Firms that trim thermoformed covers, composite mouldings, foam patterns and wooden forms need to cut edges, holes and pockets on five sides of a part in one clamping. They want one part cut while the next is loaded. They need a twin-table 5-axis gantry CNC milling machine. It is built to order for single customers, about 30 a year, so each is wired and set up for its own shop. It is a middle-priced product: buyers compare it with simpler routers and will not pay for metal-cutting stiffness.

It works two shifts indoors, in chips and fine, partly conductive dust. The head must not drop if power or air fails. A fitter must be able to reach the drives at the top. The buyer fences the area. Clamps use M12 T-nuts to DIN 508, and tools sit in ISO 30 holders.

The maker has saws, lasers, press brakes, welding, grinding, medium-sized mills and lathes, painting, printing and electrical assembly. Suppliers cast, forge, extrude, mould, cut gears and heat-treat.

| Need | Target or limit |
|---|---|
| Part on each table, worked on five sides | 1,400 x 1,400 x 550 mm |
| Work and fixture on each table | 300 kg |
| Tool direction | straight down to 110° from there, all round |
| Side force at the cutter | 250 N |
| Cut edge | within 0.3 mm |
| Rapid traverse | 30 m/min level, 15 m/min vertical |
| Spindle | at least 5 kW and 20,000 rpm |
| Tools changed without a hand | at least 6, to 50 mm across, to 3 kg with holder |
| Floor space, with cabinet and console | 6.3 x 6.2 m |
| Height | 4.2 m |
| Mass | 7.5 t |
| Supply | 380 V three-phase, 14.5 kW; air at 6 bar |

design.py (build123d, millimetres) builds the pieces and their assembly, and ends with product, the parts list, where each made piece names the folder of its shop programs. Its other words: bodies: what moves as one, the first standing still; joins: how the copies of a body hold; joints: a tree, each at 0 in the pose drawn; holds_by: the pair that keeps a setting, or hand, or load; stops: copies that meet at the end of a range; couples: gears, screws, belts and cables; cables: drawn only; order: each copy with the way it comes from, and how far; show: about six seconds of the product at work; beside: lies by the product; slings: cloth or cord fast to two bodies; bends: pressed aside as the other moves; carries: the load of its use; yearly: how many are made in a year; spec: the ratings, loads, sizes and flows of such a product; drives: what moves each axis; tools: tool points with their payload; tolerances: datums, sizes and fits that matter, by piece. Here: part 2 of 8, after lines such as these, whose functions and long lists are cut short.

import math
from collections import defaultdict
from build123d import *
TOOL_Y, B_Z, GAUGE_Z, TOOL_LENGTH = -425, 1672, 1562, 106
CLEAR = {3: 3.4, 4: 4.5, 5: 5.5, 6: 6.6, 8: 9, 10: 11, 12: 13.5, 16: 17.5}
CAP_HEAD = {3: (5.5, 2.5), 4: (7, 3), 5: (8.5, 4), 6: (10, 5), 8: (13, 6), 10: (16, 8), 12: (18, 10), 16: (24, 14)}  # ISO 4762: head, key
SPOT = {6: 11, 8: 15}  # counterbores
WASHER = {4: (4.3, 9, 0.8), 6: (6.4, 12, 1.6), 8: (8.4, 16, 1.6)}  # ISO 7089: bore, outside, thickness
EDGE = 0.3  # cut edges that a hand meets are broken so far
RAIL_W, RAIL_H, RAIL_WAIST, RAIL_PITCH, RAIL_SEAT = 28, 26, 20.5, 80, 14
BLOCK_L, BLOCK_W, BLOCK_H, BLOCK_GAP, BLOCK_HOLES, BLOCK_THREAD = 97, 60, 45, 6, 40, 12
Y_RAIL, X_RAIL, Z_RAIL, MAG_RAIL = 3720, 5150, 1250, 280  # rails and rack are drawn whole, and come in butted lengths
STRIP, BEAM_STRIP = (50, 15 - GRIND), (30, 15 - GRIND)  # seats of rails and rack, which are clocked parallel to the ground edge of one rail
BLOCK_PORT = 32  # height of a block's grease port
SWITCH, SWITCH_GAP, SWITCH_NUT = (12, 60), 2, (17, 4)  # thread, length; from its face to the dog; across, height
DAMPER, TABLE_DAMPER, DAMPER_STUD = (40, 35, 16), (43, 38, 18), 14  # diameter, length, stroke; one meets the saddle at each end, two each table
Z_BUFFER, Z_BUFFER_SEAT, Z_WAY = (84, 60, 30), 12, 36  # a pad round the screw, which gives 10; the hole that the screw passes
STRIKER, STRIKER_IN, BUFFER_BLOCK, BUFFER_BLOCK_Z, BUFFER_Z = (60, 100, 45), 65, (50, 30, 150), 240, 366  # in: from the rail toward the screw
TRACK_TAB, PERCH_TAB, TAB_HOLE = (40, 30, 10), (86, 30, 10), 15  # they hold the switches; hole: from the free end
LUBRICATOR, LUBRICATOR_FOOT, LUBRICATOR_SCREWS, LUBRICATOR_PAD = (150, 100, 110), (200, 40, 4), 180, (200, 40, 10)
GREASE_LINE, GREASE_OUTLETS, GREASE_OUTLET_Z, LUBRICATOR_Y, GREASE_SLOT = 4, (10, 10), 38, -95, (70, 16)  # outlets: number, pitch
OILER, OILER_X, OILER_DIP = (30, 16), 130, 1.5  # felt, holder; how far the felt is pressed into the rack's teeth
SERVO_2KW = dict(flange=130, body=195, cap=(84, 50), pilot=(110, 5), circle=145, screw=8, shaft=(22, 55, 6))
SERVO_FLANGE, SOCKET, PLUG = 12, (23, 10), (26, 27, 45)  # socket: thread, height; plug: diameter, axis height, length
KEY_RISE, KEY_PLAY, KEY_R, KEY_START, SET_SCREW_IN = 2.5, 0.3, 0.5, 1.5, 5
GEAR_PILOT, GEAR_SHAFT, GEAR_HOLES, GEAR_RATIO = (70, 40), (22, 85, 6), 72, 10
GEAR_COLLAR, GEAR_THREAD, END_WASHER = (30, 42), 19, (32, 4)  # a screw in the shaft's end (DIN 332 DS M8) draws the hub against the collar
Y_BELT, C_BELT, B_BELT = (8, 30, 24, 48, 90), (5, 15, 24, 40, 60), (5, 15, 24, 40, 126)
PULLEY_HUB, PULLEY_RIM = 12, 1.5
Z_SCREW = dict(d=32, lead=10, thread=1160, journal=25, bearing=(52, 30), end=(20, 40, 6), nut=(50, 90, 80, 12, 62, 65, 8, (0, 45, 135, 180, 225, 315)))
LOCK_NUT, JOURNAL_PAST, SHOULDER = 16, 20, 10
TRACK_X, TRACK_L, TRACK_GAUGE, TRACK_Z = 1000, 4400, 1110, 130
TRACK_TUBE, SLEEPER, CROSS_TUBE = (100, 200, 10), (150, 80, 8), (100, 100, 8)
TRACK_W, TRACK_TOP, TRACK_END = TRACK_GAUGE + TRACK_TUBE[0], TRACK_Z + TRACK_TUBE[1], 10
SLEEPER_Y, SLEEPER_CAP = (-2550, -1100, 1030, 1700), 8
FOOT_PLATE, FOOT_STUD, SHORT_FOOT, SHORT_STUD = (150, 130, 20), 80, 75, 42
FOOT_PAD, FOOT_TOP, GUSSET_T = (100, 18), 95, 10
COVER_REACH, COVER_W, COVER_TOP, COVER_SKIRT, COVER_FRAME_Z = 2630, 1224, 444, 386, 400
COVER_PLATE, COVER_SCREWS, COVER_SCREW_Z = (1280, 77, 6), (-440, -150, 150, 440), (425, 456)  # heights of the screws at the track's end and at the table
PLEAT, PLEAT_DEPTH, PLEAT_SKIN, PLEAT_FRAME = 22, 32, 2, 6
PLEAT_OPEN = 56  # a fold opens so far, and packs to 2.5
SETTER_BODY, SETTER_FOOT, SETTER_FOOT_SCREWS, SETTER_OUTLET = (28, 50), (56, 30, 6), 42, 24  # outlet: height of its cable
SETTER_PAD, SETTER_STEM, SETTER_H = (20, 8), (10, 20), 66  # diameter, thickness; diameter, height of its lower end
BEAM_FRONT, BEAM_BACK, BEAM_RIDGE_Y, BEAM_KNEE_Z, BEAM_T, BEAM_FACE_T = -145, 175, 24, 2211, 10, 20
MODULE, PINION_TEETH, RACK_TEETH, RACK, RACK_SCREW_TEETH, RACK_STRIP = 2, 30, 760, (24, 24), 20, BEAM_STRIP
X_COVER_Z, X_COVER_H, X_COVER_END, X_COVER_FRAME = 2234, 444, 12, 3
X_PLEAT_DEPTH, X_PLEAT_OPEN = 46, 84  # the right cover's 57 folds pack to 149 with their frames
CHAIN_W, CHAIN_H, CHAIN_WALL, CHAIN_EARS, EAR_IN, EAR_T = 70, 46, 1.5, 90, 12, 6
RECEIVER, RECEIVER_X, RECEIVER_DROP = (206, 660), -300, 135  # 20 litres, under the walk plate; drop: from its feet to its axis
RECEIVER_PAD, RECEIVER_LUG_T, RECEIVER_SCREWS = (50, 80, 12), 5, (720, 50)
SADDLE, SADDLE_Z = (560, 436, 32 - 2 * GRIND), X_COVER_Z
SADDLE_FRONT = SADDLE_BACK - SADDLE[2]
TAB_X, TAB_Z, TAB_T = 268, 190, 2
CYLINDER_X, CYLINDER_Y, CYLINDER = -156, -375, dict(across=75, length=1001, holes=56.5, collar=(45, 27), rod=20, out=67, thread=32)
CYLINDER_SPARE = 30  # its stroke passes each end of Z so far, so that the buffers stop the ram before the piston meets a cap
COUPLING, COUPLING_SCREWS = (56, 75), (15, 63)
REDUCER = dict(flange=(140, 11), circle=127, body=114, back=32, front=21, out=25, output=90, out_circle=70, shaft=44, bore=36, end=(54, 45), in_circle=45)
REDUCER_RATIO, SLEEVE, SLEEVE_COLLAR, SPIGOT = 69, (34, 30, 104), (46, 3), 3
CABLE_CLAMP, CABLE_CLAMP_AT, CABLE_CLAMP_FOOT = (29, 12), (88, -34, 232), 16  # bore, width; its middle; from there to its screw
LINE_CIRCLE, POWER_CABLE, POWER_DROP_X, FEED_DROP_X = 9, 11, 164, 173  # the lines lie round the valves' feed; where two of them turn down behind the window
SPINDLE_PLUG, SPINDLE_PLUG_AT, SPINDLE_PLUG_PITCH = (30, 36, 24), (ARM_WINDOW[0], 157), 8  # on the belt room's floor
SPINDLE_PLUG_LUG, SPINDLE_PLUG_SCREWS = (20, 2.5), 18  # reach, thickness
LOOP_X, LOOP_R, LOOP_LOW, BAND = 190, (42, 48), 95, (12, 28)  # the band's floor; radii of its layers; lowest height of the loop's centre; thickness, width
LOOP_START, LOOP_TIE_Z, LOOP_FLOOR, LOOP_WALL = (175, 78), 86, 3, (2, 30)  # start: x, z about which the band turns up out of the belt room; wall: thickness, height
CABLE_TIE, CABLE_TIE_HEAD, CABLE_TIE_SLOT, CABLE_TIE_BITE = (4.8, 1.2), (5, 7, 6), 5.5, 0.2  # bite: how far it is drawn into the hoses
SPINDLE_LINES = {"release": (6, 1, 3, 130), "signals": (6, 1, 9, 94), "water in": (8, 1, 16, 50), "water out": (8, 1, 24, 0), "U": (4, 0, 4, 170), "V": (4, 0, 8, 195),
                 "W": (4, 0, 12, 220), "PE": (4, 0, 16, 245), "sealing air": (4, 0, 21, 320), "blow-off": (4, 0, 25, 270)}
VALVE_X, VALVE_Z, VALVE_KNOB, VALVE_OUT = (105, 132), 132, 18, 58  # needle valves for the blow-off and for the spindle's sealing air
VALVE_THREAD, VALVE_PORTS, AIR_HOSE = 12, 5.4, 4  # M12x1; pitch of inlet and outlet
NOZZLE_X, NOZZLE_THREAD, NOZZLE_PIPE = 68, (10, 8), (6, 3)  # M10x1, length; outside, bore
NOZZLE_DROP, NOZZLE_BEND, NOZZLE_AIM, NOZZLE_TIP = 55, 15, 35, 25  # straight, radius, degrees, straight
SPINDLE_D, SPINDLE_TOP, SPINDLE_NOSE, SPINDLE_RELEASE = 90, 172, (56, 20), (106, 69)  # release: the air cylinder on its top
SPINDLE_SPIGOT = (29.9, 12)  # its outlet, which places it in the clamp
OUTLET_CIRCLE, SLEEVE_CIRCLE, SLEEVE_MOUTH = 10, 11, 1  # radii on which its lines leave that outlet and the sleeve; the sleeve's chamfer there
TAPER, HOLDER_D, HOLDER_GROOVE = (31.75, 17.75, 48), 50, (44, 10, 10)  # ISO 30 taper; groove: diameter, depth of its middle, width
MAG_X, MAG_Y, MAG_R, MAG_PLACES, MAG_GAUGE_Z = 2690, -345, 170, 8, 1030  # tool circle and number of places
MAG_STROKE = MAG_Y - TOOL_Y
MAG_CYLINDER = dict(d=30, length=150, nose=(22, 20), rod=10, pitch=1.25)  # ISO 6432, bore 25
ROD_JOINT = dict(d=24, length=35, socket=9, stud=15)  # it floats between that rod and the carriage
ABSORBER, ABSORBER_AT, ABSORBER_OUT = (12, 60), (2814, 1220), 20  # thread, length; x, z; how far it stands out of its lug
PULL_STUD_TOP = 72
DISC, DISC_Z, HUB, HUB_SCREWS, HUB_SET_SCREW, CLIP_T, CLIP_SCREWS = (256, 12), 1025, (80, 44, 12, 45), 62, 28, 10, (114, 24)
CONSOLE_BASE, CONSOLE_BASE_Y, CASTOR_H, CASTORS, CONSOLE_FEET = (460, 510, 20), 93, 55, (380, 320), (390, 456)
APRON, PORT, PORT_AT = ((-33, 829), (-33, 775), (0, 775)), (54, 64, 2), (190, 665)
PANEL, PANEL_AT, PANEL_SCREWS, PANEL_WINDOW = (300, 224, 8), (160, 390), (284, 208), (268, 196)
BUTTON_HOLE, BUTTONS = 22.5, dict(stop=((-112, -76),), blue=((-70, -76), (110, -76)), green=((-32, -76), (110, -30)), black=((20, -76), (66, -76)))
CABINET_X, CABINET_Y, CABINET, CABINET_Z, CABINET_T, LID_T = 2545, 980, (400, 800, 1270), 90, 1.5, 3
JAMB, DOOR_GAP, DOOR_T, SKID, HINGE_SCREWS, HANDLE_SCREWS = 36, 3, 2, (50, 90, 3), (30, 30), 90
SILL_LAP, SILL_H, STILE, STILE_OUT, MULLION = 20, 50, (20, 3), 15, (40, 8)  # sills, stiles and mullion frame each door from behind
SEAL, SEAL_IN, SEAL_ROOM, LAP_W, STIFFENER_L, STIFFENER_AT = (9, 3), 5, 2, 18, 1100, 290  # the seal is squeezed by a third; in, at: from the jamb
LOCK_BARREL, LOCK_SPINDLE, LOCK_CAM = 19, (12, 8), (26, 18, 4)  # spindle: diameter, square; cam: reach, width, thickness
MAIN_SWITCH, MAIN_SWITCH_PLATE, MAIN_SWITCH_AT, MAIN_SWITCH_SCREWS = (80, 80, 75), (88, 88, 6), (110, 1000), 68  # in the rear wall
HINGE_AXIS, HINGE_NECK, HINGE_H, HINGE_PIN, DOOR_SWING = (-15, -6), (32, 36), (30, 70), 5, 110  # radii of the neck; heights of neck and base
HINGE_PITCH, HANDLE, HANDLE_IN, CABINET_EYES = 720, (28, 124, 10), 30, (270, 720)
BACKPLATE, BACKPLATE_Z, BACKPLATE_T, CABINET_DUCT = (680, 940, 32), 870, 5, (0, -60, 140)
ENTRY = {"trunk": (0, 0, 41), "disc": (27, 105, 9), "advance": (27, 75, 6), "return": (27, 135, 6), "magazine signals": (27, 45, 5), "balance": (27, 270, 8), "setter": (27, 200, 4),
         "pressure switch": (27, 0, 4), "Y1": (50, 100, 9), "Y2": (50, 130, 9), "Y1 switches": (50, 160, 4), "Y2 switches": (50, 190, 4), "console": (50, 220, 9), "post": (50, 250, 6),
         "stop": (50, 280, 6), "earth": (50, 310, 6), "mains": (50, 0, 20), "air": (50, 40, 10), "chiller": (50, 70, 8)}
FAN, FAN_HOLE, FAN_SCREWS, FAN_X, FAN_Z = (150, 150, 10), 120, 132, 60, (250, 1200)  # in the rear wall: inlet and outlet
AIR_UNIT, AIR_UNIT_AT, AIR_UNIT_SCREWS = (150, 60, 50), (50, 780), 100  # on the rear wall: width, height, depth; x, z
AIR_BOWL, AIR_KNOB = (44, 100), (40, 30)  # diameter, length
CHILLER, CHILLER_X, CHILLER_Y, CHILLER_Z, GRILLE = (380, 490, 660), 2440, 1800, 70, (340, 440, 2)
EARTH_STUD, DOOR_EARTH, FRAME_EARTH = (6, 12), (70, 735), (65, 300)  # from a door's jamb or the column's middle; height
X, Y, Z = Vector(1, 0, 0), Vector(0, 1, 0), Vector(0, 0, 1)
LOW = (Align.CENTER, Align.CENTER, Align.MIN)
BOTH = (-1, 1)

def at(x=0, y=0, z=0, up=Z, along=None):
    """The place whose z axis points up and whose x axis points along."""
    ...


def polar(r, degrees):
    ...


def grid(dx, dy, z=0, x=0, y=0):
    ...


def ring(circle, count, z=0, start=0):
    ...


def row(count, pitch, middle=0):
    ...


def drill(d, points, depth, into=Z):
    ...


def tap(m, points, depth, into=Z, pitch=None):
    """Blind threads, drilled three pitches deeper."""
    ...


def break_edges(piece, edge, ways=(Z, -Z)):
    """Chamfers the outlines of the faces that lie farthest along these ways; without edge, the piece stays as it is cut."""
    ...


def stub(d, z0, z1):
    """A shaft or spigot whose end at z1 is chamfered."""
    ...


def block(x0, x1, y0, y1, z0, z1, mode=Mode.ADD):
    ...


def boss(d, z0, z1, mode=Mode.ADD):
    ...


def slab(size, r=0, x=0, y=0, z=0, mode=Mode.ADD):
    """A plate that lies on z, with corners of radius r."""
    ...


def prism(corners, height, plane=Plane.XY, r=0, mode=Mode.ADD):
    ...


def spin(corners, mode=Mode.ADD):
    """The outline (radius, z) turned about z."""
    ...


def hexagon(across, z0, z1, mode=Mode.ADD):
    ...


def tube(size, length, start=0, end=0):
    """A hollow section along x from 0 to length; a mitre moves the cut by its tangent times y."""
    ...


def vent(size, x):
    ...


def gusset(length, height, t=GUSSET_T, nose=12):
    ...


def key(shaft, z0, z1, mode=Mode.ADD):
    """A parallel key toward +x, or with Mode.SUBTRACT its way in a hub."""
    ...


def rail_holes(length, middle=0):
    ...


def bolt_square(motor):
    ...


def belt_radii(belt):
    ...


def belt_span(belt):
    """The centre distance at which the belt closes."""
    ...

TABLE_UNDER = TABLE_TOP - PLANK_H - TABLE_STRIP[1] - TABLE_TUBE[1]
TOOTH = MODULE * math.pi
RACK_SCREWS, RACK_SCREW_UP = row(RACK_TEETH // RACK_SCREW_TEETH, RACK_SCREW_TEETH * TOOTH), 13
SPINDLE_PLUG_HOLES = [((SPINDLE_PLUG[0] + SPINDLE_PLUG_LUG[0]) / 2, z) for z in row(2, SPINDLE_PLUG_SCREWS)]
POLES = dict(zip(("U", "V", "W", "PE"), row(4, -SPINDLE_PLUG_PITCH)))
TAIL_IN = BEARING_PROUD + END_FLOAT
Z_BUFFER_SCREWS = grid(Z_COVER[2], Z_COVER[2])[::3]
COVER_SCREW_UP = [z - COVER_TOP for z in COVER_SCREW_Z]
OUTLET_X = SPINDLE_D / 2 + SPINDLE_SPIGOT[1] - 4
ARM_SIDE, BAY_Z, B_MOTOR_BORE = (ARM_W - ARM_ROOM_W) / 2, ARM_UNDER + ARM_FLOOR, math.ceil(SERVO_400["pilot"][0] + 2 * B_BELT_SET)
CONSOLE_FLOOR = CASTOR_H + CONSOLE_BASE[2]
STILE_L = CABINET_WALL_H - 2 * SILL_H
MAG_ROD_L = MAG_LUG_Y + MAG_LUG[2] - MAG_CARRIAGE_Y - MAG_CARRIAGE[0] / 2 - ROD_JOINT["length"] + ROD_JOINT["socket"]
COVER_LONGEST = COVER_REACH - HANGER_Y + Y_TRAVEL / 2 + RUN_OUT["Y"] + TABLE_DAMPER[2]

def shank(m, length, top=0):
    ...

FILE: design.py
def make_washer(m):
    bore, outside, t = WASHER[m]
    with BuildPart() as washer:
        spin([(bore / 2, 0), (outside / 2, 0), (outside / 2, t), (bore / 2, t)])
    return washer.part


def make_end_washer():
    with BuildPart() as washer:
        boss(END_WASHER[0], 0, END_WASHER[1])
        boss(WASHER[8][0], 0, END_WASHER[1], Mode.SUBTRACT)
    return washer.part


def make_dowel(d, length):
    with BuildPart() as pin:
        boss(d, 0, length)
        chamfer(pin.edges().filter_by(GeomType.CIRCLE), d / 10)
    return pin.part


def make_earth_stud():
    m, length = EARTH_STUD
    with BuildPart() as stud_:
        boss(m + 4, 0, 1)
        stub(m, 1, length)
    return stud_.part


def make_ring_terminal():
    """Its wire leaves toward +x."""
    with BuildPart() as terminal_:
        boss(12, 0, 1)
        block(0, 20, -3, 3, 0, 1)
        block(10, 20, -3, 3, 0, 6)
        boss(WASHER[6][0], 0, 1, Mode.SUBTRACT)
    return terminal_.part


def make_standoff(m, across, length, stud):
    with BuildPart() as standoff:
        hexagon(across, 0, length)
        boss(m, -stud, 0)
        boss(m, length - 2 * m, length, Mode.SUBTRACT)
    return standoff.part


def make_eye_bolt(m):
    """DIN 580."""
    with BuildPart() as eye:
        spin(shank(m, 1.7 * m) + [(1.1 * m, 0), (1.1 * m, 0.35 * m), (0.5 * m, 0.75 * m), (0, 0.75 * m)])
        with Locations(at(0, 0, 2.05 * m, Y)):
            Torus(1.45 * m, 0.36 * m)
    return eye.part


def make_levelling_foot():
    with BuildPart() as foot:
        spin([(0, 0), (FOOT_PAD[0] / 2, 0), (FOOT_PAD[0] / 2, 10), (20, FOOT_PAD[1]), (10, FOOT_PAD[1]), (10, FOOT_TOP), (0, FOOT_TOP)])
        hexagon(30, FOOT_PAD[1], FOOT_PAD[1] + 12)
    return foot.part


def rail_section(play=0):
    w, n, h = RAIL_W / 2 + play, RAIL_WAIST / 2 + play, RAIL_H
    half = [(w, -play), (w, 0.45 * h), (n, 0.58 * h), (n, 0.68 * h), (w, 0.8 * h), (w, 0.95 * h + play), (w - 1.3, h + play)]
    return half + [(-y, z) for y, z in half[::-1]]


def make_rail(length):
    with BuildPart() as rail:
        prism(rail_section(), length, Plane.YZ.offset(-length / 2))
        drill(CLEAR[8], [(x, 0, 0) for x in rail_holes(length)], RAIL_H)
        drill(14, [(x, 0, RAIL_SEAT) for x in rail_holes(length)], RAIL_H)
    return rail.part


def make_guide_block():
    with BuildPart() as carriage:
        slab((70, BLOCK_W, BLOCK_H - BLOCK_GAP), z=BLOCK_GAP)
        slab((BLOCK_L, BLOCK_W - 2, BLOCK_H - BLOCK_GAP - 2), z=BLOCK_GAP)  # end caps with wipers
        prism(rail_section(0.1), BLOCK_L, Plane.YZ.offset(-BLOCK_L / 2), mode=Mode.SUBTRACT)
        drill(8, grid(BLOCK_HOLES, BLOCK_HOLES, BLOCK_H), BLOCK_THREAD, -Z)
        for s in BOTH:  # grease ports; the one that takes no line has a flush nipple
            drill(GREASE_LINE, [(s * BLOCK_L / 2, 0, BLOCK_PORT)], 4, -s * X)
    return carriage.part


def make_buffer(size):
    r, length = size[0] / 2, size[1]
    with BuildPart() as buffer:
        spin(shank(8, DAMPER_STUD) + [(r - 5, 0), (r, 8), (r, length - 8), (r - 5, length), (0, length)])
    return buffer.part


def make_z_buffer():
    with BuildPart() as buffer:
        slab(Z_BUFFER, 4)
        boss(Z_WAY, 0, Z_BUFFER[2], Mode.SUBTRACT)
        drill(CLEAR[5], [(x, -y, 0) for x, y, _ in Z_BUFFER_SCREWS], Z_BUFFER[2])
        drill(9.5, [(x, -y, Z_BUFFER_SEAT) for x, y, _ in Z_BUFFER_SCREWS], Z_BUFFER[2])
    return buffer.part


def make_limit_switch():
    """Its face lies on z = 0 and looks to -z."""
    with BuildPart() as switch:
        stub(SWITCH[0], SWITCH[1], 0)
    return switch.part


def make_shock_absorber():
    """Its stop face lies on z = 0 and looks to -z; the plunger is drawn pushed in."""
    with BuildPart() as absorber:
        stub(ABSORBER[0], ABSORBER[1] - 6, 0)
        hexagon(10, ABSORBER[1] - 6, ABSORBER[1])
    return absorber.part


def make_lubricator():
    """Its outlets look to -y; those that take no line are plugged."""
    with BuildPart() as pump:
        slab(LUBRICATOR, 20)
        fillet(pump.edges().group_by(Axis.Z)[-1], 8)
        slab(LUBRICATOR_FOOT, 4)
        drill(CLEAR[6], [(x, 0, 0) for x in row(2, LUBRICATOR_SCREWS)], LUBRICATOR_FOOT[2])
        drill(GREASE_LINE, [(x, -LUBRICATOR[1] / 2, GREASE_OUTLET_Z) for x in row(*GREASE_OUTLETS)], 6, Y)
    return pump.part


def make_rack_oiler():
    with BuildPart() as oiler:
        spin(shank(8, 12) + [(OILER[1] / 2, 0), (OILER[1] / 2, BLOCK_H - RACK[0]), (OILER[0] / 2, BLOCK_H - RACK[0]), (OILER[0] / 2, BLOCK_H), (0, BLOCK_H)])
    return oiler.part


def make_air_receiver():
    """Along x, with its feet on top; the block at its end holds the check and safety valves, and the cock under it drains it."""
    (d, length), (foot, width, _), t = RECEIVER, RECEIVER_PAD, RECEIVER_LUG_T
    with BuildPart() as tank:
        Cylinder(d / 2, length, rotation=(0, 90, 0))
        fillet(tank.edges().filter_by(GeomType.CIRCLE), 50)
        for s in BOTH:
            block(s * length / 2, s * (length / 2 + t), -width / 2, width / 2, -20, RECEIVER_DROP)
            block(s * length / 2, s * (length / 2 + foot), -width / 2, width / 2, RECEIVER_DROP - t, RECEIVER_DROP)
        block(length / 2, length / 2 + foot, -13, 13, -25, 25)
        boss(18, -d / 2 - 14, 5 - d / 2)
        drill(CLEAR[8], grid(*RECEIVER_SCREWS, RECEIVER_DROP), t, -Z)
    return tank.part


def make_servo_case(motor, socket=True, tapped=False):
    """The flange's face lies on z = 0, the shaft points to +z and the socket to +y."""
    side, body, square = motor["flange"], motor["body"], bolt_square(motor)
    with BuildPart() as case:
        slab((side, side, body), side / 12, z=-body)
        for x, y, _ in grid(side, side):  # the corners are fluted for the screws
            flute = side - square + CAP_HEAD[motor["screw"]][0] + 4
            slab((flute, flute, body - SERVO_FLANGE), flute / 4, x, y, -body, Mode.SUBTRACT)
        boss(motor["cap"][0], -body - motor["cap"][1], -body)
        chamfer(case.edges().group_by(Axis.Z)[0], 4)
        stub(motor["pilot"][0], 0, motor["pilot"][1])
        drill(motor["screw"] if tapped else CLEAR[motor["screw"]], grid(square, square), SERVO_FLANGE, -Z)
        if socket:
            with Locations(at(0, side / 2, 30 - body, Y)):
                Cylinder(SOCKET[0] / 2, SOCKET[1], align=LOW)
        boss(motor["shaft"][0] + 0.2, 4 - body, motor["pilot"][1], Mode.SUBTRACT)
        boss(0.55 * side + 0.6, 19.9 - body, -19.9, Mode.SUBTRACT)
    return case.part


def make_servo_rotor(motor):
    with BuildPart() as rotor:
        stub(motor["shaft"][0], 5 - motor["body"], motor["shaft"][1])
        boss(0.55 * motor["flange"], 20 - motor["body"], -20)
        key(motor["shaft"], motor["pilot"][1] + 2, motor["shaft"][1] - KEY_START)
    return rotor.part


def make_motor_plug():
    """Angled M23 hybrid plug for power, brake and encoder; its cable leaves toward +x."""
    with BuildPart() as plug:
        boss(PLUG[0] + 4, 0, SOCKET[1] + 3)
        boss(PLUG[0] - 2, 0, PLUG[1])
        with Locations(at(-PLUG[0] / 2 - 1, 0, PLUG[1], X)):
            Cylinder(PLUG[0] / 2, PLUG[2] + PLUG[0] / 2 + 1, align=LOW)
        boss(SOCKET[0], 0, SOCKET[1], Mode.SUBTRACT)
    return plug.part


def make_gearhead_case(size):
    """The output's face lies on z = 0, the motor bolts to z = -length."""
    side, length = size
    with BuildPart() as case:
        slab((side, side, length), 8, z=-length)
        slab((SERVO_2KW["flange"], SERVO_2KW["flange"], 20), 10, z=-length)
        stub(GEAR_PILOT[0], 0, GEAR_PILOT[1])
        drill(8, grid(GEAR_HOLES, GEAR_HOLES), 16, -Z)
        drill(8, grid(bolt_square(SERVO_2KW), bolt_square(SERVO_2KW), -length), 16)
        boss(SERVO_2KW["pilot"][0], -length, 6 - length, Mode.SUBTRACT)
        boss(40.4, -length, -1, Mode.SUBTRACT)
        boss(70.4, 58.9 - length, -0.9, Mode.SUBTRACT)
        boss(GEAR_SHAFT[0] + 0.2, -1, GEAR_PILOT[1], Mode.SUBTRACT)
    return case.part


def make_gearhead_output(size, fit):
    with BuildPart() as carrier:
        boss(70, 59 - size[1], -1)
        stub(GEAR_SHAFT[0] + fit, -1, GEAR_SHAFT[1])
        boss(GEAR_COLLAR[0], GEAR_PILOT[1] + 0.2, GEAR_COLLAR[1])
        key((*GEAR_SHAFT[:2], GEAR_SHAFT[2] + min(fit, 0)), GEAR_COLLAR[1] + 2, GEAR_SHAFT[1] - KEY_START)
        drill(8, [(0, 0, GEAR_SHAFT[1])], GEAR_THREAD, -Z)
    return carrier.part


def make_gearhead_sun():
    """The sun's clamping hub, drawn on the motor's shaft."""
    with BuildPart() as sun:
        boss(40, 10, 58.5)
        boss(SERVO_2KW["shaft"][0], 10, SERVO_2KW["shaft"][1], Mode.SUBTRACT)
        key(SERVO_2KW["shaft"], 10, SERVO_2KW["shaft"][1], Mode.SUBTRACT)
    return sun.part


def make_rack():
    """Along x about its middle; the pitch line is y = 0 and the teeth point to -y."""
    slope = math.tan(math.radians(20))
    tip, root = TOOTH / 4 - 0.05 - MODULE * slope, TOOTH / 4 - 0.05 + 1.25 * MODULE * slope
    teeth = [(x + u, y) for x in row(RACK_TEETH, TOOTH) for u, y in ((-root, 1.25 * MODULE), (-tip, -MODULE), (tip, -MODULE), (root, 1.25 * MODULE))]
    with BuildPart() as rack:
        prism([(teeth[0][0], RACK[1] - MODULE), *teeth, (teeth[-1][0], RACK[1] - MODULE)], RACK[0])
        drill(CLEAR[6], [(x, RACK_SCREW_UP, 0) for x in RACK_SCREWS], RACK[0])
        drill(SPOT[6], [(x, RACK_SCREW_UP, RACK[0] - 7) for x in RACK_SCREWS], 7)
    return rack.part


def journal_length(screw):
    return screw["bearing"][1] + JOURNAL_PAST


def make_ball_screw(screw):
    """The drive end's shoulder lies on z = 0, the thread below it."""
    journal = journal_length(screw)
    with BuildPart() as spindle:
        boss(screw["d"], TAIL_IN - screw["thread"], 0)
        stub(screw["journal"], 0, journal)
        stub(screw["journal"], TAIL_IN - screw["thread"], -screw["thread"] - journal)
        stub(screw["end"][0], journal, journal + screw["end"][1])
        d, length, width = screw["end"]
        block(d / 2 + KEY_RISE - width, d, -width / 2, width / 2, journal + KEY_START, journal + length - KEY_START, Mode.SUBTRACT)
    return spindle.part


def make_parallel_key(screw):
    """DIN 6885 B, drawn in the ball screw's coordinates."""
    (d, length, width), journal = screw["end"], journal_length(screw)
    with BuildPart() as bar:
        slab((width, width, length - 2 * KEY_START), KEY_R, d / 2 + KEY_RISE - width / 2, 0, journal + KEY_START)
    return bar.part


def nut_holes(screw, z=0):
    return [(*polar(screw["nut"][5] / 2, angle), z) for angle in screw["nut"][7]]


def make_ball_nut(screw):
    """The flange seats on z = 0, the body lies below."""
    body, length, flange, thickness, flats, _, m, _ = screw["nut"]
    with BuildPart() as nut:
        boss(flange, 0, thickness)
        slab((flange, flats, thickness), mode=Mode.INTERSECT)
        boss(body, thickness - length, 0)
        drill(CLEAR[m], nut_holes(screw), thickness)
        boss(screw["d"] + 0.4, -length, thickness, Mode.SUBTRACT)
    return nut.part


def races(screw, play):
    """The outline of the inner rings of a bearing pair with their two rows of balls, from z = 0 up."""
    (outside, width), bore = screw["bearing"], screw["journal"]
    land, crown = bore / 2 + 0.18 * (outside - bore) + play, bore / 2 + 0.38 * (outside - bore) + play
    rows = [(r, width * middle + dz) for middle in (0.25, 0.75) for r, dz in ((land, -4.5 - play), (crown, -2 - play), (crown, 2 + play), (land, 4.5 + play))]
    return [(land + 20 * play, 0), (land + 20 * play, 1), (land, 1), *rows, (land, width - 1), (land + 20 * play, width - 1), (land + 20 * play, width)] if play else [(land, 0), *rows, (land, width)]


def make_bearing_inner(screw):
    with BuildPart() as rings:
        spin([(screw["journal"] / 2, 0), *races(screw, 0), (screw["journal"] / 2, screw["bearing"][1])])
    return rings.part


def make_bearing_outer(screw):
    with BuildPart() as rings:
        spin([(screw["bearing"][0] / 2, 0), *races(screw, 0.08), (screw["bearing"][0] / 2, screw["bearing"][1])])
    return rings.part


def make_lock_nut(screw):
    with BuildPart() as nut:
        spin([(screw["journal"] / 2, 0), (screw["journal"] / 2 + 4.5, 0), (screw["journal"] / 2 + 7, 3), (screw["journal"] / 2 + 7, LOCK_NUT), (screw["journal"] / 2, LOCK_NUT)])
        with PolarLocations(screw["journal"] / 2 + 7, 4):
            Box(4, 5, LOCK_NUT, align=LOW, mode=Mode.SUBTRACT)
    return nut.part


def make_coupling():
    with BuildPart() as coupling:
        boss(COUPLING[0], 0, COUPLING[1])
        for shaft, z0, z1, screw_z in ((Z_SCREW["end"], 0, 40, COUPLING_SCREWS[0]), (SERVO_2KW["shaft"], 40, COUPLING[1], COUPLING_SCREWS[1])):
            boss(shaft[0], z0, z1, Mode.SUBTRACT)
            key(shaft, z0, z1, Mode.SUBTRACT)
            drill(6, [(0, 0, screw_z)], COUPLING[0], X)
    return coupling.part


def pulley_teeth(belt, teeth):
    """The toothed drum, about z = 0, with a groove toward +x."""
    pitch, r = belt[0], teeth * belt[0] / (2 * math.pi) - 0.1 * belt[0]
    with BuildSketch() as drum:
        Circle(r)
        with PolarLocations(r, teeth):
            Polygon((0.2, 0.34 * pitch), (-0.43 * pitch, 0.2 * pitch), (-0.43 * pitch, -0.2 * pitch), (0.2, -0.34 * pitch), align=None, mode=Mode.SUBTRACT)
    extrude(drum.sketch, amount=belt[1] / 2 + 1, both=True)
    return r


def make_keyed_pulley(belt, teeth, shaft, rim):
    """The belt's middle is z = 0 and the hub lies below; one rim, on the side that rim gives."""
    half = belt[1] / 2 + 1
    with BuildPart() as pulley:
        r = pulley_teeth(belt, teeth)
        boss(2 * r + 6, rim * half, rim * (half + PULLEY_RIM))
        boss(shaft[0] + 18, -half - PULLEY_HUB, -half)
        boss(shaft[0], -40, 40, Mode.SUBTRACT)
        key(shaft, -40, 40, Mode.SUBTRACT)
        drill(6, [(0, 0, SET_SCREW_IN - half - PULLEY_HUB)], 2 * shaft[0], X)
    return pulley.part


def make_reducer_pulley():
    half = C_BELT[1] / 2 + 1
    with BuildPart() as pulley:
        r = pulley_teeth(C_BELT, C_BELT[3])
        boss(2 * r + 6, -half - PULLEY_RIM, -half)
        boss(REDUCER["bore"], -20, 20, Mode.SUBTRACT)
        drill(CLEAR[4], ring(REDUCER["in_circle"], 6, -20), 40)
    return pulley.part


def belt_point(belt, s, out):
    """The point s along the belt, clockwise from the top of the large pulley at the origin, and out beyond its pitch line."""
    (small, large), span = belt_radii(belt), belt_span(belt)
    lean = math.asin((large - small) / span)
    run, wrap = span * math.cos(lean), small * (math.pi - 2 * lean)
    if s < run:
        return (large + out) * math.sin(lean) + s * math.cos(lean), (large + out) * math.cos(lean) - s * math.sin(lean)
    if s < run + wrap:
        x, y = polar(small + out, math.degrees(math.pi / 2 - lean - (s - run) / small))
        return span + x, y
    if s < 2 * run + wrap:
        x, y = belt_point(belt, 2 * run + wrap - s - 1e-9, out)
        return x, -y
    return polar(large + out, math.degrees(lean - math.pi / 2 - (s - 2 * run - wrap) / large))


def make_belt(belt):
    pitch, (small, large), span = belt[0], belt_radii(belt), belt_span(belt)
    lean, back = math.degrees(math.asin((large - small) / span)), 0.25 * pitch
    tooth = ((-0.5, -0.1), (-0.27, -0.1), (-0.15, -0.48), (0.15, -0.48), (0.27, -0.1))
    (ax, ay), (bx, by) = polar(large + back, 90 - lean), polar(small + back, 90 - lean)
    with BuildPart() as loop:
        with BuildSketch():
            with BuildLine():
                Line((ax, ay), (span + bx, by))
                ThreePointArc((span + bx, by), (span + small + back, 0), (span + bx, -by))
                Line((span + bx, -by), (ax, -ay))
                ThreePointArc((ax, -ay), (-large - back, 0), (ax, ay))
            make_face()
            Polygon(*[belt_point(belt, (k + 0.5 + u) * pitch, h * pitch + 0.02) for k in range(belt[4]) for u, h in tooth], align=None, mode=Mode.SUBTRACT)
        extrude(amount=belt[1] / 2, both=True)
    return loop.part

def make_reducer_case():
    with BuildPart() as case:
        boss(REDUCER["body"], -REDUCER["back"], REDUCER["front"])
        chamfer(case.edges(), 0.8)
        boss(REDUCER["flange"][0], 0, REDUCER["flange"][1])
        drill(CLEAR[5], ring(REDUCER["circle"], 12), REDUCER["flange"][1])
        boss(REDUCER["output"] + 0.2, 0.9, REDUCER["front"], Mode.SUBTRACT)
        boss(REDUCER["output"] + 12.2, 2.9, 10.1, Mode.SUBTRACT)  # track of the crossed rollers
        boss(REDUCER["shaft"] + 0.2, -REDUCER["back"], 1, Mode.SUBTRACT)
        boss(70.2, -22.1, -3.9, Mode.SUBTRACT)  # room of the cams and their discs
    return case.part


def make_reducer_output():
    with BuildPart() as output:
        stub(REDUCER["output"], 1, REDUCER["out"])
        boss(REDUCER["output"] + 12, 3, 10)
        drill(6, ring(REDUCER["out_circle"], 8, REDUCER["out"], 22.5), 14, -Z)
        boss(REDUCER["shaft"] + 0.2, 1, 16.5, Mode.SUBTRACT)
        boss(SLEEVE[0] + 0.2, 1, REDUCER["out"], Mode.SUBTRACT)
        boss(SLEEVE_COLLAR[0] + 0.2, REDUCER["out"] - SLEEVE_COLLAR[1], REDUCER["out"], Mode.SUBTRACT)
    return output.part


def make_reducer_input():
    with BuildPart() as shaft:
        boss(REDUCER["shaft"], -REDUCER["end"][1], 16)
        boss(70, -22, -4)
        boss(REDUCER["end"][0], -REDUCER["end"][1], -REDUCER["back"] - 0.5)
        drill(4, ring(REDUCER["in_circle"], 6, -REDUCER["end"][1]), 9)
        boss(REDUCER["bore"], -REDUCER["end"][1], 16, Mode.SUBTRACT)
    return shaft.part


def make_spindle_case():
    """About the tool's axis, z = 0 on the B axis; its leads and hoses are potted in the outlet at +x, and end in plugs and unions in the arm's belt room."""
    nose, r, shoulder = GAUGE_Z - B_Z + SPINDLE_NOSE[1], SPINDLE_RELEASE[0] / 2, SPINDLE_TOP - SPINDLE_RELEASE[1]
    with BuildPart() as case:
        spin([(0, nose), (SPINDLE_NOSE[0] / 2, nose), (SPINDLE_NOSE[0] / 2 + 4, nose + 14), (SPINDLE_D / 2, nose + 30),
              (SPINDLE_D / 2, shoulder), (r - 3, shoulder), (r, shoulder + 3), (r, SPINDLE_TOP - 6), (r - 6, SPINDLE_TOP), (0, SPINDLE_TOP)])
        with Locations(at(up=X)):
            Cylinder(SPINDLE_SPIGOT[0] / 2, SPINDLE_D / 2 + SPINDLE_SPIGOT[1], align=LOW)
        chamfer(case.edges().group_by(Axis.X)[-1], 0.3)
        for name, (d, _, _, angle) in SPINDLE_LINES.items():
            if name != "blow-off":
                drill(d, [(OUTLET_X, *polar(OUTLET_CIRCLE, angle))], SPINDLE_SPIGOT[1], X)
        drill(8, [(x, -r, SPINDLE_TOP - z) for x in row(2, 24) for z in (22, 42)], 6, Y)  # plugs of the drillings that lead air and water up from the outlet
        boss(48.2, nose, 95, Mode.SUBTRACT)
        boss(58.6, -40.1, 80.1, Mode.SUBTRACT)
    return case.part


def make_spindle_shaft():
    gauge = GAUGE_Z - B_Z
    with BuildPart() as shaft:
        boss(48, gauge, 94)
        boss(58, -40, 80)
        spin([(0, gauge), (TAPER[0] / 2, gauge), (TAPER[1] / 2, gauge + TAPER[2]), (7, gauge + TAPER[2]), (7, gauge + 62), (6.1, gauge + 63),
              (6.1, gauge + 65), (7, gauge + 65), (7, gauge + 74), (0, gauge + 74)], Mode.SUBTRACT)  # taper and gripper
    return shaft.part


def make_tool():
    """Holder with pull stud, ER32 collet nut and an 8 mm router bit; z = 0 is the gauge line."""
    r, (groove, middle, width) = HOLDER_D / 2, HOLDER_GROOVE
    with BuildPart() as tool:
        spin([(0, PULL_STUD_TOP), (5, PULL_STUD_TOP), (6.5, 69), (6.5, 65), (4.5, 65), (4.5, TAPER[2]), (TAPER[1] / 2, TAPER[2]), (TAPER[0] / 2, 0), (TAPER[0] / 2, -2), (r, -2),
              (r, width / 2 - middle), (groove / 2, width / 2 - middle), (groove / 2, -width / 2 - middle), (r, -width / 2 - middle), (r, -19), (20, -19), (20, -28),
              (r, -28), (r, -48), (r - 4, -52), (4, -52), (4, -TOOL_LENGTH), (0, -TOOL_LENGTH)])
        for s in BOTH:  # flutes, which leave a bevelled edge
            prism([(0, s * 1.5), (s * 5, s * 0.5), (s * 5, s * 5), (0, s * 5)], 32, Plane.XY.offset(-TOOL_LENGTH), mode=Mode.SUBTRACT)
    return tool.part


def make_setter_body():
    """Its cable leaves toward +x."""
    with BuildPart() as body:
        slab(SETTER_FOOT, 6)
        boss(SETTER_BODY[0], 0, SETTER_BODY[1])
        chamfer(body.edges().group_by(Axis.Z)[-1], 3)
        boss(SETTER_STEM[0], SETTER_STEM[1] / 2, SETTER_BODY[1], Mode.SUBTRACT)
        drill(CLEAR[5], [(x, 0, 0) for x in row(2, SETTER_FOOT_SCREWS)], SETTER_FOOT[2])
        drill(ENTRY["setter"][2], [(SETTER_BODY[0] / 2, 0, SETTER_OUTLET)], 4, -X)
    return body.part


def make_setter_plunger():
    """In the body's coordinates, with its carbide pad on top."""
    with BuildPart() as plunger:
        boss(SETTER_STEM[0], SETTER_STEM[1], SETTER_H - SETTER_PAD[1])
        stub(SETTER_PAD[0], SETTER_H - SETTER_PAD[1], SETTER_H)
    return plunger.part


def make_tool_clip():
    """In the disc's coordinates, pointing to +x."""
    with BuildPart() as clip:
        with BuildSketch():
            with Locations((MAG_R, 0)):
                Circle(HOLDER_GROOVE[0] / 2 + 6)
            Polygon((CLIP_SCREWS[0] - 10, -22), (MAG_R - 20, -18), (MAG_R - 20, 18), (CLIP_SCREWS[0] - 10, 22), align=None)
            with Locations((MAG_R, 0)):
                Circle(HOLDER_GROOVE[0] / 2, mode=Mode.SUBTRACT)
            Polygon((MAG_R, -21.4), (MAG_R + 7, -21.4), (MAG_R + 30, -30), (MAG_R + 30, 30), (MAG_R + 7, 21.4), (MAG_R, 21.4), align=None, mode=Mode.SUBTRACT)
        extrude(amount=CLIP_T)
        drill(CLEAR[6], [(CLIP_SCREWS[0], s * CLIP_SCREWS[1] / 2, 0) for s in BOTH], CLIP_T)
    return clip.part


def make_balance_cylinder():
    """ISO 15552, bore 63; the front cap lies on z = 0 and the rod points to -z."""
    side, length = CYLINDER["across"], CYLINDER["length"]
    with BuildPart() as barrel:
        slab((side, side, length), 8)
        for x, y, _ in ring(side, 4):  # sensor slots
            for u in (-12, 12):
                slab((7, 7, length - 70), 0, x or u if abs(x) > 1 else u, y if abs(y) > 1 else u, 35, Mode.SUBTRACT)
        boss(CYLINDER["collar"][0], -CYLINDER["collar"][1], 0)
        drill(8, grid(CYLINDER["holes"], CYLINDER["holes"]), 16)
        boss(CYLINDER["rod"] + 0.2, -CYLINDER["collar"][1], 40, Mode.SUBTRACT)
        boss(63, 40, length - 40, Mode.SUBTRACT)
    return barrel.part


def make_balance_rod():
    top = CYLINDER["length"] - 40 - CYLINDER_SPARE
    with BuildPart() as rod:
        boss(CYLINDER["rod"], -CYLINDER["out"], top)
        boss(62.8, top - 40, top)
        boss(16, -CYLINDER["out"] - CYLINDER["thread"], -CYLINDER["out"])
    return rod.part


def make_magazine_cylinder():
    """The nose's shoulder lies on z = 0 and the rod points to +z."""
    with BuildPart() as barrel:
        boss(MAG_CYLINDER["d"], -MAG_CYLINDER["length"], 0)
        boss(MAG_CYLINDER["nose"][0], 0, MAG_CYLINDER["nose"][1])
        boss(MAG_CYLINDER["rod"] + 0.2, -30, MAG_CYLINDER["nose"][1], Mode.SUBTRACT)
        boss(25, -MAG_STROKE - 45, -25, Mode.SUBTRACT)
    return barrel.part


def make_magazine_rod():
    with BuildPart() as rod:
        boss(MAG_CYLINDER["rod"], -MAG_STROKE - 45, MAG_ROD_L)
        boss(24.8, -MAG_STROKE - 45, -MAG_STROKE - 25)
    return rod.part


def make_floating_joint():
    """Stud, lock nut and socket as one piece, simplified; the nut bears on z = 0."""
    m, length = MAG_CYLINDER["rod"], ROD_JOINT["length"]
    with BuildPart() as joint_:
        spin(shank(m, ROD_JOINT["stud"], length) + [(0, length)])
        hexagon(17, 0, 5)
        boss(ROD_JOINT["d"], 10, length - 7)
        hexagon(17, length - 7, length)
        drill(m, [(0, 0, length)], ROD_JOINT["socket"] + 1, -Z)
    return joint_.part


def make_needle_valve():
    """Body and knob as one piece, simplified; inlet and outlet lie in its inner end."""
    r, knob = VALVE_KNOB / 2, VALVE_OUT / 2
    with BuildPart() as valve:
        spin(shank(VALVE_THREAD, ARM_SIDE) + [(5, 0), (5, knob - 3), (r, knob), (r, VALVE_OUT - 4), (r - 3, VALVE_OUT), (0, VALVE_OUT)])
        hexagon(16, 0, 6)
        drill(AIR_HOSE, [(0, y, -ARM_SIDE) for y in row(2, VALVE_PORTS)], 14)
        boss(VALVE_PORTS, 10 - ARM_SIDE, 18 - ARM_SIDE, Mode.SUBTRACT)  # the needle's chamber
    return valve.part


def make_nozzle():
    """It bends toward +x."""
    with BuildPart() as nozzle:
        with BuildLine(Plane.XZ) as path:
            Line((0, 0), (0, NOZZLE_DROP))
            CenterArc((NOZZLE_BEND, NOZZLE_DROP), NOZZLE_BEND, 180, -NOZZLE_AIM)
            x, z = polar(NOZZLE_BEND, 180 - NOZZLE_AIM)
            PolarLine((NOZZLE_BEND + x, NOZZLE_DROP + z), NOZZLE_TIP, 90 - NOZZLE_AIM)
        with BuildSketch() as pipe:
            Circle(NOZZLE_PIPE[0] / 2)
            Circle(NOZZLE_PIPE[1] / 2, mode=Mode.SUBTRACT)
        sweep(pipe.sketch, path.line)
        spin(shank(*NOZZLE_THREAD) + [(0, 0)])
        hexagon(13, 0, 12)
        boss(NOZZLE_PIPE[1], 0, 12, Mode.SUBTRACT)
        boss(AIR_HOSE, -NOZZLE_THREAD[1], 0, Mode.SUBTRACT)
    return nozzle.part


def pleats(length, width, height, count, frame, depth=PLEAT_DEPTH):
    """Folded cloth along x between the end frames: a channel with its crests at z = 0 and y = +-width / 2."""
    sections = []
    for k in range(2 * count + 1):
        x, sink = frame + k * (length - 2 * frame) / (2 * count), k % 2 * (depth - PLEAT_SKIN)
        w, s = width / 2 - sink, PLEAT_SKIN
        half = [(w - s, -sink - s), (w - s, -height), (w, -height), (w, -sink)]
        sections.append([Vector(x, y, z) for y, z in half + [(-y, z) for y, z in half[::-1]]])
    faces = [Face(Wire.make_polygon([a[i], a[i - 1], b[i - 1], b[i]])) for a, b in zip(sections, sections[1:]) for i in range(8)]
    add(Solid(Shell(faces + [Face(Wire.make_polygon(sections[k])) for k in (0, -1)])).fix())


def make_track_bellows(length):
    """The table's end is x = 0; that frame stands up behind the table's edge."""
    with BuildPart() as bellows:
        pleats(length, COVER_W, COVER_TOP - COVER_SKIRT, math.ceil(max(length / PLEAT, COVER_LONGEST / PLEAT_OPEN)), PLEAT_FRAME)
        for x in (0, length - PLEAT_FRAME):
            w, top, skirt = COVER_W / 2, COVER_FRAME_Z - COVER_TOP, COVER_SKIRT - COVER_TOP
            prism([(w, 0), (-w, 0), (-w, skirt), (25 - w, skirt), (25 - w, top), (w - 25, top), (w - 25, skirt), (w, skirt)], PLEAT_FRAME, Plane.YZ.offset(x))
        block(0, PLEAT_FRAME, -w, w, 0, TABLE_UNDER - COVER_TOP - 2)
        drill(CLEAR[5], [(0, y, COVER_SCREW_UP[1]) for y in COVER_SCREWS], PLEAT_FRAME, X)
        drill(5, [(length, y, COVER_SCREW_UP[0]) for y in COVER_SCREWS], PLEAT_FRAME, -X)
    return bellows.part


def make_beam_bellows(length, longest):
    """The saddle's end is x = 0; two tabs of each frame lie on the saddle's face and on the end plate's edge."""
    w, depth, tab = X_COVER_H / 2, BEAM_FRONT - 2 - SADDLE_FRONT, SADDLE[0] / 2 - TAB_X
    with BuildPart() as bellows:
        pleats(length, X_COVER_H, depth, math.ceil(longest / X_PLEAT_OPEN), X_COVER_FRAME, X_PLEAT_DEPTH)
        for x in (0, length - X_COVER_FRAME):
            prism([(w, 0), (-w, 0), (-w, -depth), (25 - w, -depth), (25 - w, -35), (w - 25, -35), (w - 25, -depth), (w, -depth)], X_COVER_FRAME, Plane.YZ.offset(x))
        for y in row(2, 2 * TAB_Z):
            block(-2 * tab, X_COVER_FRAME, y - 15, y + 15, 0, TAB_T)
            block(length - X_COVER_FRAME, length + X_COVER_END, y - 15, y + 15, 0, TAB_T)
            drill(CLEAR[5], [(-tab, y, 0), (length + X_COVER_END / 2, y, 0)], TAB_T)
    return bellows.part


def make_energy_chain(r, lower, upper):
    """A closed carrier that loops round the origin; its runs at y = -r and y = r reach along +x. The links' joints are left out."""
    with BuildPart() as chain:
        for inset, mode in ((0, Mode.ADD), (CHAIN_WALL, Mode.SUBTRACT)):
            out, inside = r - inset, r - CHAIN_H + inset
            with BuildSketch() as side:
                with BuildLine():
                    Polyline((0, out), (upper, out), (upper, inside), (0, inside))
                    ThreePointArc((0, inside), (-inside, 0), (0, -inside))
                    Polyline((0, -inside), (lower, -inside), (lower, -out), (0, -out))
                    ThreePointArc((0, -out), (-out, 0), (0, out))
                make_face()
            extrude(amount=CHAIN_W / 2 - inset, both=True, mode=mode)
        for end, s in ((lower, -1), (upper, 1)):  # ears of the end brackets
            for z in BOTH:
                block(end - 2 * EAR_IN, end, s * r, s * (r - EAR_T), z * CHAIN_W / 2, z * (CHAIN_EARS / 2 + 7))
            drill(CLEAR[5], [(end - EAR_IN, s * r, z * CHAIN_EARS / 2) for z in BOTH], EAR_T, -s * Y)
    return chain.part


def make_push_button(head=29, height=8):
    """For a 22 mm hole; the panel's face is z = 0."""
    with BuildPart() as button:
        spin([(0, -36), (10, -36), (10, -20), (11, -20), (11, 0), (14.5, 0), (14.5, height - 7), (head / 2, height - 6), (head / 2, height - 2), (head / 2 - 3, height), (0, height)])
    return button.part


def make_ring_nut():
    with BuildPart() as nut:
        boss(28, 0, 4)
        boss(22, 0, 4, Mode.SUBTRACT)
        with PolarLocations(14, 4):
            Box(2, 3, 4, align=LOW, mode=Mode.SUBTRACT)
    return nut.part


def make_screen():
    with BuildPart() as screen:
        slab(PANEL, 4)
        slab((PANEL_WINDOW[0] - 4, PANEL_WINDOW[1] - 4, 40), z=-40)
        slab((215, 160, 2), y=15, z=PANEL[2] - 2, mode=Mode.SUBTRACT)
        with Locations((0, -88, PANEL[2])):  # soft keys
            with GridLocations(26, 1, 9, 1):
                Box(20, 14, 3)
        drill(CLEAR[4], grid(*PANEL_SCREWS), PANEL[2])
    return screen.part


def make_keyboard():
    with BuildPart() as board:
        slab(PANEL, 4)
        slab((PANEL_WINDOW[0] - 4, 100, 30), y=44, z=-30)
        with Locations((0, 46, PANEL[2])):
            with GridLocations(20, 20, 13, 5):
                Box(16, 16, 3)
        drill(BUTTON_HOLE, [(*p, 0) for p in sum(BUTTONS.values(), ())], PANEL[2])
        drill(CLEAR[4], grid(*PANEL_SCREWS), PANEL[2])
    return board.part


def make_castor():
    """Twin-wheel castor, as one piece."""
    with BuildPart() as castor:
        boss(10, CASTOR_H, CASTOR_H + CONSOLE_BASE[2])
        boss(56, CASTOR_H - 5, CASTOR_H)
        block(-8, 8, -15, 30, 16, CASTOR_H - 5)
        with Locations(at(8, 15, 24, X), at(-8, 15, 24, -X)):
            Cylinder(24, 18, align=LOW)
    return castor.part


def make_console_foot():
    with BuildPart() as foot:
        spin([(0, 0), (20, 0), (20, 8), (9, 14), (5, 14), (5, CONSOLE_FLOOR), (0, CONSOLE_FLOOR)])
        hexagon(16, 14, 22)
    return foot.part


def make_console_port():
    """Socket for the handwheel, for a 22 mm hole."""
    with BuildPart() as port:
        slab(PORT, 3)
        boss(22, -20, 0)
        boss(16, -10, PORT[2], Mode.SUBTRACT)
    return port.part


def make_cable_clamp():
    """A lined ring round x, on a stem with a foot."""
    (bore, width), drop = CABLE_CLAMP, CABLE_CLAMP_AT[2] - BAY_Z
    with BuildPart() as clamp:
        block(-width / 2, width / 2, -3, 3, -drop, 0)
        block(-width / 2, CABLE_CLAMP_FOOT + 6, -6, 6, -drop, 3 - drop)
        Cylinder(bore / 2 + 2, width, rotation=(0, 90, 0))
        Cylinder(bore / 2, width, rotation=(0, 90, 0), mode=Mode.SUBTRACT)
        drill(CLEAR[5], [(CABLE_CLAMP_FOOT, 0, -drop)], 3)
    return clamp.part


def make_cable_tie():
    """Drawn tight round the band and a wall whose back is x = 0."""
    (width, t), span = CABLE_TIE, LOOP_WALL[0] + BAND[0]
    with BuildPart() as tie:
        block(-t, span + t, -width / 2, width / 2, -t, BAND[1] + t)
        fillet(tie.edges().filter_by(Axis.Y), t)
        block(0, span, -width / 2, width / 2, 0, BAND[1], Mode.SUBTRACT)
        slab(CABLE_TIE_HEAD, x=-CABLE_TIE_HEAD[0] / 2, z=BAND[1] / 2)
    return tie.part


def make_spindle_plug():
    """Plug and socket as one piece, simplified; the cable enters beside the spindle's four cores."""
    (width, length, height), (reach, t) = SPINDLE_PLUG, SPINDLE_PLUG_LUG
    with BuildPart() as plug_:
        slab(SPINDLE_PLUG, 2)
        slab((width + reach, length, t), 2, reach / 2)
        drill(CLEAR[3], lifted(SPINDLE_PLUG_HOLES, 0), t)
        drill(POWER_CABLE, [(0, 0, height / 2)], height)
        for name, y in POLES.items():
            drill(SPINDLE_LINES[name][0], [(-LOOP_R[0] - SPINDLE_PLUG_AT[0], y, height / 2)], height)
    return plug_.part


def make_main_switch():
    """It lies behind the wall, whose inner face is z = 0."""
    with BuildPart() as switch:
        slab(MAIN_SWITCH, 4, z=-MAIN_SWITCH[2])
        drill(4, grid(MAIN_SWITCH_SCREWS, MAIN_SWITCH_SCREWS), 12, -Z)
        slab((6.1, 6.1, 20), z=-20, mode=Mode.SUBTRACT)
    return switch.part


def make_main_switch_handle():
    """Plate, knob and shaft as one piece, simplified; a padlock goes through the knob."""
    t = MAIN_SWITCH_PLATE[2]
    with BuildPart() as handle:
        slab(MAIN_SWITCH_PLATE, 6)
        boss(66, t, t + 10)
        slab((16, 66, 22), 6, z=t + 10)
        drill(8, [(-8, 22, t + 21)], 16, X)
        slab((6, 6, 20), z=-20)
        drill(CLEAR[4], grid(MAIN_SWITCH_SCREWS, MAIN_SWITCH_SCREWS), t)
    return handle.part


def make_air_service_unit():
    """It lies on the wall, with y up. The shop's air enters at -x, and passes the shut-off valve, the filter and the pressure switch."""
    (width, height, depth), (valve, bowl, _) = AIR_UNIT, row(3, AIR_UNIT[0] / 3)
    with BuildPart() as unit:
        slab(AIR_UNIT, 4)
        for (d, length), x, way in ((AIR_KNOB, valve, Y), (AIR_BOWL, bowl, -Y)):
            with Locations(at(x, way.Y * height / 2, depth / 2, way)):
                Cylinder(d / 2, length, align=LOW)
        fillet(unit.edges().group_by(Axis.Y)[0], 15)
        drill(8, [(valve, (height + AIR_KNOB[1]) / 2, 0)], depth)  # for a padlock
        for s in BOTH:
            drill(ENTRY["air"][2], [(s * width / 2, 0, depth / 2)], 15, -s * X)
        drill(5, [(x, 0, 0) for x in row(2, AIR_UNIT_SCREWS)], 12)
    return unit.part


def lug_holes(size, x=0, y=0):
    return [(x, y + s * (size[1] / 2 + 11), 0) for s in BOTH]


def make_switchgear(size):
    """A unit for the back plate, with a lug above and below and terminals at its foot."""
    w, h, depth = size
    with BuildPart() as unit:
        slab(size, 3)
        slab((20, h + 40, 2))
        drill(CLEAR[5], lug_holes(size), 2)
        slab((0.6 * w, 0.25 * h, 2), y=0.25 * h, z=depth - 2, mode=Mode.SUBTRACT)
        slab((0.7 * w, 0.2 * h, 8), y=-0.3 * h, z=depth)
    return unit.part


def filter_unit(depth):
    """A louvred grille on z = 0, with its filter mat, and fan if any, behind it."""
    with BuildPart() as unit:
        slab(FAN, 6)
        slab((FAN_HOLE - 1, FAN_HOLE - 1, depth), 3, z=-depth)
        for y in row(9, 12):
            slab((FAN_HOLE - 12, 7, FAN[2] + depth), y=y, z=-depth, mode=Mode.SUBTRACT)
        drill(4, grid(FAN_SCREWS, FAN_SCREWS), FAN[2])
    return unit.part


def make_filter_fan():
    return filter_unit(55)


def make_outlet_filter():
    return filter_unit(16)


def make_grommet(hole, wall):
    """An edge guard whose flange lies on z = 0."""
    r = hole / 2
    with BuildPart() as grommet:
        spin([(r - 3, -wall - 2), (r + 1, -wall - 2), (r + 1, -wall), (r, -wall), (r, 0), (r + 3, 0), (r + 3, 3), (r - 3, 3)])
    return grommet.part


def make_cable_entry():
    """A split foam plug that closes round every cable."""
    r = CABINET_DUCT[2] / 2
    with BuildPart() as entry:
        spin([(0, -LID_T - 4), (r + 2, -LID_T - 4), (r + 2, -LID_T), (r, -LID_T), (r, 0), (r + 6, 0), (r + 6, 15), (0, 15)])
        for radius, angle, d in ENTRY.values():
            drill(d, [(*polar(radius, angle), 15)], 30, -Z)
    return entry.part


def make_cable_gland():
    """A spare way in, with its blanking plug."""
    with BuildPart() as gland:
        spin(shank(20, 8) + [(11.5, 0), (11.5, 24), (7, 30), (0, 30)])
        hexagon(24, 0, 6)
    return gland.part


def make_outlet():
    """Heavy-duty socket with its cap."""
    with BuildPart() as outlet:
        slab((28, 72, 16), 4)
        boss(20, -8, 0)
    return outlet.part


def make_hinge_base():
    """Concealed hinge; x runs from the jamb's edge toward the door, z outward from the jamb's inner face."""
    (u, w), (neck, height) = HINGE_AXIS, HINGE_H
    with BuildPart() as base:
        for s in BOTH:
            block(u - 8, u + 8, s * (neck / 2 + 0.05), s * height / 2, 2 * w, 0)
        with Locations(at(u, -height / 2, w, Y)):
            Cylinder(HINGE_PIN / 2, height, align=LOW)
    return base.part


def make_hinge_neck():
    """In the base's coordinates; it curls round the stile's edge, which its arm meets at full swing."""
    (u, w), (inside, outside), height = HINGE_AXIS, HINGE_NECK, HINGE_H[0]
    edge = STILE_OUT - u, -STILE[1] - w
    arm_angle, far = math.degrees(math.atan2(edge[1], edge[0]) - math.asin((outside - inside) / 2 / math.hypot(*edge))) - DOOR_SWING, 2 * outside
    with BuildPart() as neck:
        with BuildSketch(Plane((u, 0, w), X, -Y)):
            Circle(outside)
            Circle(inside, mode=Mode.SUBTRACT)
            Polygon((0, 0), polar(far, arm_angle), (far, -far), (far, SEAL_ROOM - w), (0, SEAL_ROOM - w), align=None, mode=Mode.INTERSECT)
            Rectangle(outside, outside - inside, arm_angle, (Align.MIN, Align.CENTER))
            Circle(HINGE_PIN)
            Circle(HINGE_PIN / 2 + 0.05, mode=Mode.SUBTRACT)
        extrude(amount=height / 2, both=True)
        block(u + inside + 1, HINGE_SCREWS[0] + 10, -25, 25, SEAL_ROOM + w, SEAL_ROOM)
        drill(4, [(HINGE_SCREWS[0], y, SEAL_ROOM) for y in row(2, HINGE_SCREWS[1])], -w, -Z)
    return neck.part


LOCK_DEPTH = DOOR_T + SEAL_ROOM + MULLION[1]  # from the door's face to the mullion's back


def make_door_handle():
    with BuildPart() as handle:
        slab(HANDLE, 8)
        boss(LOCK_BARREL, 0.1 - LOCK_DEPTH, 0)
        boss(LOCK_SPINDLE[0] + 0.1, -LOCK_DEPTH, HANDLE[2], Mode.SUBTRACT)
        drill(4, [(0, s * HANDLE_SCREWS / 2, 0) for s in BOTH], 8)
    return handle.part


def make_door_lever():
    """The key frees it; its spindle ends in a square for the cam."""
    (d, square), top, end = LOCK_SPINDLE, HANDLE[2] + 0.1, 0.2 - LOCK_DEPTH - LOCK_CAM[2]
    with BuildPart() as lever:
        slab((16, 80, 3), 5, y=-10, z=top)
        boss(d, -LOCK_DEPTH, top)
        slab((square, square, LOCK_CAM[2]), z=end)
        drill(6, [(0, 0, end)], 14)
    return lever.part


def make_lock_cam():
    """Its bevelled edges ride up on the mullion and draw the door against its seal."""
    reach, width, t = LOCK_CAM
    with BuildPart() as cam:
        prism([(-width / 2, -t), (width / 2, -t), (width / 2, -1.5), (4.5, 0), (-4.5, 0), (-width / 2, -1.5)], reach + width / 2, Plane.YZ.offset(-width / 2))
        slab((LOCK_SPINDLE[1] + 0.1, LOCK_SPINDLE[1] + 0.1, t), z=-t, mode=Mode.SUBTRACT)
    return cam.part


def make_door_seal():
    """In the hinge's coordinates, at its free thickness."""
    (width, t), far, half = SEAL, CABINET[1] / 2 - JAMB - LAP_W / 2 - 0.5, STILE_L / 2
    with BuildPart() as seal:
        block(SEAL_IN, far, -half - width, half + width, 0, t)
        block(SEAL_IN + width, far - width, -half, half, 0, t, Mode.SUBTRACT)
    return seal.part


def make_chiller():
    w, length, h = CHILLER
    with BuildPart() as chiller:
        slab(CHILLER, 6, z=CHILLER_Z)
        block(w / 2 - 40, w / 2, 6 - GRILLE[0] / 2, GRILLE[0] / 2 - 6, CHILLER_Z + 96, CHILLER_Z + 84 + GRILLE[1], Mode.SUBTRACT)
        for x, y, _ in grid(w - 70, length - 130):
            block(x - 18, x + 18, y - 20, y + 20, 25, CHILLER_Z)
            with Locations(at(x - 12, y, 30, X)):
                Cylinder(30, 24, align=LOW)
        with Locations((80, 70, CHILLER_Z + h)):  # filler cap
            Cylinder(40, 45, align=LOW)
            Cylinder(25, 80, align=LOW)
        drill(24, [(w / 2, length / 2 - 70, CHILLER_Z + h - 50)], 8, -X)
    return chiller.part


def make_chiller_grille():
    with BuildPart() as grille:
        with BuildSketch():
            Rectangle(*GRILLE[:2])
            with Locations(*[(x + 7 * (-1) ** j, y) for j, y in enumerate(row(24, 17)) for x in row(11, 28)]):
                Rectangle(20, 10, mode=Mode.SUBTRACT)
        extrude(amount=GRILLE[2])
    return grille.part


# ---------------------------------------------------------------- made pieces
def sawn_tube(size, length, start=0, end=0, vented=True):
    with BuildPart() as piece:
        tube(size, length, start, end)
        if vented:
            vent(size, length / 2)
    return piece.part


def plain_plate(size, r=0, edge=0, ways=(Z, -Z)):
    with BuildPart() as piece:
        slab(size, r)
        break_edges(piece, edge, ways)
    return piece.part


def plain_gusset(length, height, t=GUSSET_T):
    with BuildPart() as piece:
        gusset(length, height, t)
    return piece.part


def holed_plate(size, d, points, r=0, edge=0):
    with BuildPart() as piece:
        slab(size, r)
        break_edges(piece, edge)
        drill(d, [(x, y, 0) for x, y, *_ in points], size[2])
    return piece.part


def rail_seat(section, start, end, rail, middle):
    """A flat along x that is tapped for a rail."""
    block(start, end, -section[0] / 2, section[0] / 2, 0, section[1])
    drill(8, [(x, 0, 0) for x in rail_holes(rail, middle)], section[1])


def tapped_tab(size):
    """A flat with a thread M12x1 on the origin, near its free end; its root lies toward +x."""
    with BuildPart() as piece:
        slab(size, x=size[0] / 2 - TAB_HOLE)
        boss(SWITCH[0], 0, size[2], Mode.SUBTRACT)
    return piece.part


def make_buffer_block():
    with BuildPart() as piece:
        slab(BUFFER_BLOCK)
        tap(8, [(0, BUFFER_BLOCK[1] / 2, BUFFER_Z - BUFFER_BLOCK_Z)], DAMPER_STUD + 3, -Y)
    return piece.part


def make_track_switch_tab():
    return tapped_tab(TRACK_TAB)


# Tracks
def make_track_tube():
    return sawn_tube(TRACK_TUBE, TRACK_L - 2 * TRACK_END)


def make_sleeper():
    return sawn_tube(SLEEPER, TRACK_W)


def make_sleeper_cap():
    return plain_plate((*SLEEPER[:2], SLEEPER_CAP), 2 * SLEEPER[2])


def make_cross_tube():
    return sawn_tube(CROSS_TUBE, TRACK_GAUGE - TRACK_TUBE[0])


def make_track_end(edge=EDGE):
    return plain_plate((TRACK_W, TRACK_TUBE[1], TRACK_END), 2 * TRACK_TUBE[2], edge, [Z])


def foot_plate(length, stud):
    with BuildPart() as piece:
        slab((length, *FOOT_PLATE[1:]), x=length / 2)
        drill(20, [(stud, 0, 0)], FOOT_PLATE[2])
    return piece.part


def make_track_foot():
    return foot_plate(FOOT_PLATE[0], FOOT_STUD)


def make_track_foot_gusset():
    return plain_gusset(FOOT_PLATE[0] - 10, SLEEPER[1] - FOOT_PLATE[2])


def make_track_strip():
    with BuildPart() as piece:
        rail_seat(STRIP, -Y_RAIL / 2, Y_RAIL / 2, Y_RAIL, 0)
    return piece.part
